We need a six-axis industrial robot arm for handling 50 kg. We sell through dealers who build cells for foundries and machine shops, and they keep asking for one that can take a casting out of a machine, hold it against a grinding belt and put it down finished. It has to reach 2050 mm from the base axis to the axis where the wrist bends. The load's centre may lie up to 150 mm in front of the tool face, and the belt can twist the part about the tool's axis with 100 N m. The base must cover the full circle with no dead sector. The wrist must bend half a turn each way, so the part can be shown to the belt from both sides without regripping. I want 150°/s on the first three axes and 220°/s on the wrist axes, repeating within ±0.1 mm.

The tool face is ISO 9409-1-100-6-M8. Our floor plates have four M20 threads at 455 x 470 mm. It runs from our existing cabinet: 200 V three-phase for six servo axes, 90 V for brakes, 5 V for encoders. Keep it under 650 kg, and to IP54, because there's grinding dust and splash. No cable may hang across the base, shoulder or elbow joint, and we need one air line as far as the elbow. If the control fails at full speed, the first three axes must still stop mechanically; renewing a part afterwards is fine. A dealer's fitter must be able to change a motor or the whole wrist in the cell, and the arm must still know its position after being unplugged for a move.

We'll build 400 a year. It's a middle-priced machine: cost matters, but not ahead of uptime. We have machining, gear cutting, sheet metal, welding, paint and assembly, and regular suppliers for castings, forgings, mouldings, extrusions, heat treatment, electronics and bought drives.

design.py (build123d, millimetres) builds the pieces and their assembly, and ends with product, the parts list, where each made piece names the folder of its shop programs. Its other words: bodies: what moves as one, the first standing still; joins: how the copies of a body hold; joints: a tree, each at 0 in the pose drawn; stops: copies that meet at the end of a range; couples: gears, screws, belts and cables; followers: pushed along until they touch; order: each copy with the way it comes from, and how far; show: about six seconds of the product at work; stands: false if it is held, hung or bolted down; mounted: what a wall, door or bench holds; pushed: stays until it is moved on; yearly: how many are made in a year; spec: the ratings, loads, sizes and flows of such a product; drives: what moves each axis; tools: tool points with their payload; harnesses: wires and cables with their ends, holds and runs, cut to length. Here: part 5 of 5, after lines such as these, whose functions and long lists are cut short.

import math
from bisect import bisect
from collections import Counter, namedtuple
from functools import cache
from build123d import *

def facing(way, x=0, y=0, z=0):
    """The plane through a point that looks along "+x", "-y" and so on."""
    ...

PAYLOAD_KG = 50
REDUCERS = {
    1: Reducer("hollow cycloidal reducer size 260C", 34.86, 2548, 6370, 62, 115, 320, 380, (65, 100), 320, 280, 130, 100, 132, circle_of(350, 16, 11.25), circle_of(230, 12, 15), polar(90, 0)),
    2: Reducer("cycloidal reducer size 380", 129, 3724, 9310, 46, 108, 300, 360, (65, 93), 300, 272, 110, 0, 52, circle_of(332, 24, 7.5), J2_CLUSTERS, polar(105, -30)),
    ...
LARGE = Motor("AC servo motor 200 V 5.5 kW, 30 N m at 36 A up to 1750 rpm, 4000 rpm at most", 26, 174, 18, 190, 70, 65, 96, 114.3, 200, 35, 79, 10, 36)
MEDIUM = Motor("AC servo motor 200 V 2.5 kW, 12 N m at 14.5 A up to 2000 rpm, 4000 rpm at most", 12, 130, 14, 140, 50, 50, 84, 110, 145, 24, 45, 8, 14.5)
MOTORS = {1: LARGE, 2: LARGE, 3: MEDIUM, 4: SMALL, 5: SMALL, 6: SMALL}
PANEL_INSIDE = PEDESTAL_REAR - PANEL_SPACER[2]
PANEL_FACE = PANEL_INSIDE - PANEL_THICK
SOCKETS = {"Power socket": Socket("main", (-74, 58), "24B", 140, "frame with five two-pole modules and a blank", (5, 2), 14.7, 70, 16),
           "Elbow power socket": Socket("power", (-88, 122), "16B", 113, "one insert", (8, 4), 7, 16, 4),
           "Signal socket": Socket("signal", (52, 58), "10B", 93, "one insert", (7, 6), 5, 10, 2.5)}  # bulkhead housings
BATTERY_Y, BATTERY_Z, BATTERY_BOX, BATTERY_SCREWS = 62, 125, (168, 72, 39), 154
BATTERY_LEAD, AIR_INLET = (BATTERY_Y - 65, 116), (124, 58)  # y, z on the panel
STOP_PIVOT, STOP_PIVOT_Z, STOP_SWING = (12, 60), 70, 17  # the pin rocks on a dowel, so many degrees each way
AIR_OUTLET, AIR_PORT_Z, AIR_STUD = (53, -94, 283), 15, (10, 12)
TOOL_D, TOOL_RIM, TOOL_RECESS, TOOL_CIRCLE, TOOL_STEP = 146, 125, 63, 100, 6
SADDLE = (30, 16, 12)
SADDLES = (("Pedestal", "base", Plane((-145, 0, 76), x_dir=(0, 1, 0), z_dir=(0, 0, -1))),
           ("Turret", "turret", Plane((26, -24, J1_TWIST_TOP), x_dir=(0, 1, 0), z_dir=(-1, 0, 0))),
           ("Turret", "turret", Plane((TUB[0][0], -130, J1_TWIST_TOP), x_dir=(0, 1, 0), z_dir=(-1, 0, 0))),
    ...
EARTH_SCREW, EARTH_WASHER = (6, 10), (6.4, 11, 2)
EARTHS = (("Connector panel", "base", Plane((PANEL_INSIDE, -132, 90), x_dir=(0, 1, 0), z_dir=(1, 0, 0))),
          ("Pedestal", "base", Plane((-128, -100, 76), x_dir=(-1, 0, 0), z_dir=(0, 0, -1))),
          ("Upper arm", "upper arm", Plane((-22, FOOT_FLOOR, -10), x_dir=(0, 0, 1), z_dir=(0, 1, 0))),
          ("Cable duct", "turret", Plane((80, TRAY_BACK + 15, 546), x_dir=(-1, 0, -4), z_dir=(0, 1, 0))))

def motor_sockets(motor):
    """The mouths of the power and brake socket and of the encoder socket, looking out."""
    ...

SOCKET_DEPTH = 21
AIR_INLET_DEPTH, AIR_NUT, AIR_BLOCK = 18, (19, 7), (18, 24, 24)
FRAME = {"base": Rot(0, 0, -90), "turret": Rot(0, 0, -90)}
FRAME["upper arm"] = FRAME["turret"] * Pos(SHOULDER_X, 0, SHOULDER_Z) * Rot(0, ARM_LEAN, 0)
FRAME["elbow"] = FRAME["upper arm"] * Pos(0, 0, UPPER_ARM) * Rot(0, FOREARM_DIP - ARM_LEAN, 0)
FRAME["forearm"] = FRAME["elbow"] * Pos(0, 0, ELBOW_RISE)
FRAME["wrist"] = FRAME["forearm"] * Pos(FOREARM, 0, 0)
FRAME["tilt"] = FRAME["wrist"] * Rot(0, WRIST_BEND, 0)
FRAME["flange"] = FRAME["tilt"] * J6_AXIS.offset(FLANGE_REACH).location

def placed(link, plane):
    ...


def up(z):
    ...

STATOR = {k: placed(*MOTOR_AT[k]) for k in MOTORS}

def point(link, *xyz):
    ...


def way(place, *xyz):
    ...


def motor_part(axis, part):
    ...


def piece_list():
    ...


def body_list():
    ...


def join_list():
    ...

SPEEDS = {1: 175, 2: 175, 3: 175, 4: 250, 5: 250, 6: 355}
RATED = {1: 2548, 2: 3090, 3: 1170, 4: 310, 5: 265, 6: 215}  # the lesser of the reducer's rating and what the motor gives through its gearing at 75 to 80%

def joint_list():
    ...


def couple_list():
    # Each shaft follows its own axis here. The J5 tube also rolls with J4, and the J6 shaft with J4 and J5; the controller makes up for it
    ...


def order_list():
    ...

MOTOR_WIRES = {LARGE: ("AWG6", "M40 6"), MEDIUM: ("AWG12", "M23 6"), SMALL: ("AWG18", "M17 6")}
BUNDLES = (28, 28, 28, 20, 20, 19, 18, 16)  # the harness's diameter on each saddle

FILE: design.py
# Between the saddles at J1, J2 and J3 the wires lie loose and greased, with no braid, so that each twists by itself; the ties are closed with the axis at mid-range.
# They run along J1 for 0.55 m and along J3 for 0.4 m: 340 degrees a metre at most, where the stiffest of them, the encoder cable, bears 380.


def harness_list():
    def at(place):
        return {"at": list(place.position), "out": way(place, 0, 0, 1)}

    def led(link, *points):
        return [point(link, *p) for p in points]

    def sleeved(*via):
        return {"via": list(via), "cover": "sleeve"}

    def braided(*via):
        return {"via": list(via), "cover": "braid"}

    inward = way("base", 1, 0, 0)
    ends = {s.end: {"on": "Connector panel-1", "drawn": f"{name}-1", "by": f"heavy-duty {math.prod(s.contacts)}", "amps": s.amps, "mm2": s.mm2, "fitted_in_place": True,
                    "at": point("base", PANEL_FACE + SOCKET_DEPTH, *s.at), "out": inward} for name, s in SOCKETS.items()}
    ends["jackets"] = {"by": "strip", "at": point("base", -222, 46, 56), "along": way("base", 0.9, -0.4, 0)}
    for k, (_, link, plane) in enumerate(EARTHS, 1):
        place = placed(link, plane) * up(EARTH_WASHER[2])
        ends[f"earth{k}"] = {"on": f"Earth screw-{k}", "by": f"ring M{EARTH_SCREW[0]}", "at": list(place.position), "out": way(place, 1, 0, 0), "row": way(place, 0, 0, 1)}
    ends["backup"] = {"board": "Battery board-1", "ref": "J2", "fitted_in_place": True}
    ends["air_in"] = {"on": "Air inlet-1", "by": "fitting", "at": point("base", PANEL_FACE + AIR_INLET_DEPTH, *AIR_INLET), "out": inward}
    ends["air_out"] = {"on": "Air outlet-1", "by": "fitting", **at(FRAME["elbow"] * Pos(*AIR_OUTLET) * facing("-y", 0, -AIR_BLOCK[1] / 2, AIR_PORT_Z).location)}
    used = Counter()

    def contact(end):
        used[end] += 1
        return f"{end}.{used[end]}"

    wires = [["PE", contact(end), f"earth{k}.1", f"{MOTOR_WIRES[motor][0]} flex PTFE green-yellow"] for end, motor, screws in (("main", LARGE, (1, 2)), ("power", MEDIUM, (3, 4))) for k in screws]
    cables = [{"kind": "PU hose 6x4", "d": 6, "from": "air_in", "to": "air_out"}]
    for k, motor in MOTORS.items():
        (gauge, plug), insert = MOTOR_WIRES[motor], "main" if motor is LARGE else "power"
        power, encoder = (at(STATOR[k] * mouth.location) for mouth in motor_sockets(motor))
        ends[f"m{k}"] = {"on": motor_part(k, "stator"), "by": plug, "keyed": f"insert coded for J{k}", **power}
        ends[f"e{k}"] = {"on": motor_part(k, "encoder"), "by": "M12 8", "keyed": f"insert coded for J{k}", **encoder}
        leads = [(f"J{k}{phase}", insert, f"{gauge} flex PTFE 600 V {colour}", motor.amps) for phase, colour in zip("UVW", ("red", "white", "black"))]
        leads += [("PE", insert, f"{gauge} flex PTFE green-yellow"), (f"BK{k}+", "power", "AWG20 flex PTFE 600 V orange", 0.4), (f"BK{k}-", "power", "AWG20 flex PTFE 600 V blue", 0.4)]
        wires += [[net, contact(end), f"m{k}.{pin}", *rest] for pin, (net, end, *rest) in enumerate(leads, 1)]
        leads = (("+5V", "signal", 0.25, "red", 0.3), ("0V", "signal", 0.25, "black", 0.3), (f"BAT{k}", "backup", 0.14, "brown", 0.01), ("0V", "backup", 0.14, "grey", 0.01),
                 (f"RD{k}+", "signal", 0.14, "white", 0.02), (f"RD{k}-", "signal", 0.14, "blue", 0.02), ("SCREEN", "signal", 0.14, "clear", 0))
        cores = []
        for pin, (net, end, mm2, colour, amps) in enumerate(leads, 1):
            tail = contact("jackets")
            wires.append([net, contact(end), tail, f"{mm2} mm2 flex PTFE {colour}", amps])
            cores.append([net, tail.partition(".")[2], str(pin), "drain" if net == "SCREEN" else f"{colour} {mm2} mm2", amps])
        cables.append({"kind": "6x0.14 screened twisted-pair robot cable with drain wire", "d": 5.3, "from": "jackets", "to": f"e{k}", "cores": cores})
    holds = {"wrist_fork": {"at": point("elbow", -50, -262, 222), "along": way("elbow", -0.9, 0.3, -0.3)}}
    for k, ((_, link, plane), bundle) in enumerate(zip(SADDLES, BUNDLES), 1):
        place = placed(link, plane) * up(SADDLE[2] + bundle / 2)
        holds[f"t{k}"] = {"tie": f"Cable saddle-{k}", "at": list(place.position), "along": way(place, 0, 1, 0)}
    runs = [
        ["main", 180, *led("base", (-218, -70, 38), (-185, -10, 40)), "t1"], ["power", 200, *led("base", (-230, -78, 110), (-222, -40, 62), (-190, -4, 54)), "t1"],
        ["signal", 40, "jackets"], ["backup", 100, *led("base", (-238, 82, 100), (-244, 66, 66)), "jackets"], ["jackets", 95, *led("base", (-188, 12, 50)), "t1"],
        ["earth1", 140, *led("base", (-262, -76, 90), (-226, -72, 84)), "main"], ["earth2", 170, *led("base", (-195, -94, 66)), "main"],
        ["t6", 285, *led("upper arm", (-14, 208, 170), (-22, 196, 80), (-22, 182, 40)), "earth3"], ["t5", 100, *led("turret", (72, 338, 495)), "earth4"],
        ["air_in", 215, *led("base", (-230, 116, 46), (-212, 70, 30), (-192, 16, 34)), "t1"],
        ["t1", 680, *led("base", (-50, 0, 44), (0, 0, 95), (0, 0, 200), (0, 0, 330)), "t2"],
        braided("t2", 195, *led("turret", (9, -77, 694)), "t3"),
        braided("t3", 440, *led("turret", (10, -122, 430), (-30, -80, 385), (-64, -20, 400)), "m1"), braided("t3", 380, *led("turret", (4, -122, 450), (-35, -85, 425), (-64, -66, 470)), "e1"),
        braided("t3", 440, *led("turret", (20, -126, 450), (52, -112, 420), (150, -118, 436), (204, -150, 458)), "m2"),
        braided("t3", 405, *led("turret", (22, -130, 455), (52, -120, 428), (110, -140, 448)), "e2"),
        braided("t3", 490, *led("turret", (20, -130, 400), (30, -80, 335), (38, -10, 326)), "t4"),
        braided("t4", 385, *led("turret", (-8, 175, 358), (-15, 285, 358), (2, 338, 384)), "t5"),
        ["t5", 458, *led("turret", (122, 354, 534), (150, 312, 565)), *led("upper arm", (0, 250, 18), (0, 220, 80)), "t6"],
        ["t6", 1006, *led("upper arm", (0, 180, 500), (0, 194, 800), (0, 184, 855), (0, 140, 870), (0, 20, 870)), "t7"],
        braided("t7", 395, *led("elbow", (20, -262, -36), (24, -215, -76), (20, -130, -76), (6, -50, -72), (-18, -40, -48)), "m3"),
        braided("t7", 335, *led("elbow", (14, -258, -32), (6, -210, -62), (2, -130, -44), (-10, -80, -18)), "e3"),
        braided("t7", 220, *led("elbow", (30, -258, 26), (52, -226, 62), (58, -180, 80)), "t8"),
        ["t8", 230, *led("elbow", (53, -170, 250), (53, -150, 294)), "air_out"],
        sleeved("t8", 340, *led("elbow", (74, -182, 190), (88, -222, 250), (48, -264, 272), (-4, -274, 244)), "wrist_fork"),
        *(sleeved("wrist_fork", free, *led("elbow", (-89, -185, z)), f"m{k}") for k, z, free in ((4, 156, 205), (5, 252, 260), (6, 234, 150))),
        *(sleeved("wrist_fork", free, *led("elbow", (-118, -185, z)), f"e{k}") for k, z, free in ((4, 156, 235), (5, 252, 290), (6, 234, 185))),
    ]
    battery = {"name": "Battery leads", "after": "Battery box-1",
               "ends": {"cells": {"on": "Battery box-1", "by": "lead", "at": point("base", PANEL_INSIDE + 1, *BATTERY_LEAD), "out": inward}, "board": {"board": "Battery board-1", "ref": "J1"}},
               "runs": [["cells", 110, *led("base", (-238, BATTERY_Y - 55, 116), (-228, BATTERY_Y - 25, 116)), "board"]],
               "wires": [["+6V", "cells.1", "board.1", "AWG24 red", 0.01], ["0V", "cells.2", "board.2", "AWG24 black", 0.01]]}
    return [{"name": "Arm harness", "after": "Coiled air hose-1", "ends": ends, "holds": holds, "runs": runs, "wires": wires, "cables": cables}, battery]


product = {
    "name": "Six-axis industrial robot arm, 50 kg, with offset wrist",
    "yearly": 400,
    "pieces": piece_list(),
    "bodies": body_list(),
    "joins": join_list(),
    "joints": joint_list(),
    "couples": couple_list(),
    "stops": [{"joint": "stop pin", "at": end, "between": ["Stop pin-1", "Stop bracket-1"]} for end in (-STOP_SWING, STOP_SWING)],
    "followers": [{"joint": "stop pin", "between": ["Stop pin-1", "Stop dog-1"], "pushed": True}],
    "drives": [{"joint": f"J{k}", "by": [motor_part(k, "stator"), motor_part(k, "rotor")], "rated": RATED[k], "peak": REDUCERS[k].peak, "speed": SPEEDS[k], "brake": True,
                **({"with": f"J{k - 1}"} if k > 4 else {})} for k in MOTORS],  # the J6 motor turns with J4 too
    "tools": [{"on": "Tool flange-1", "at": point("flange", 0, 0, 0), "payload_kg": PAYLOAD_KG}],
    "order": order_list(),
    "harnesses": harness_list(),
    "show": [{"move": {"J1": -45, "J2": 65, "J3": -60}, "seconds": 1.3},
             {"move": {"J1": 10, "J2": 35, "J3": -85, "J5": -67.5}, "seconds": 1.1},
             {"move": {"J1": 55, "J2": 50, "J3": -90, "J4": 90}, "seconds": 1.1},
             {"move": {"J1": 65, "J2": 58, "J3": -92, "J6": 360}, "seconds": 1.6},
             {"move": {"J1": 0, "J2": 25, "J3": -65, "J4": 0}, "seconds": 1.2}],
    "stands": False,
    "mounted": ["Pedestal-1"],
    "spec": {"grams": 560000, "volts": 200, "watts": 2500, "ip": 54, "mates": [["Tool flange-1", f"PCD {TOOL_CIRCLE}"]]},
}
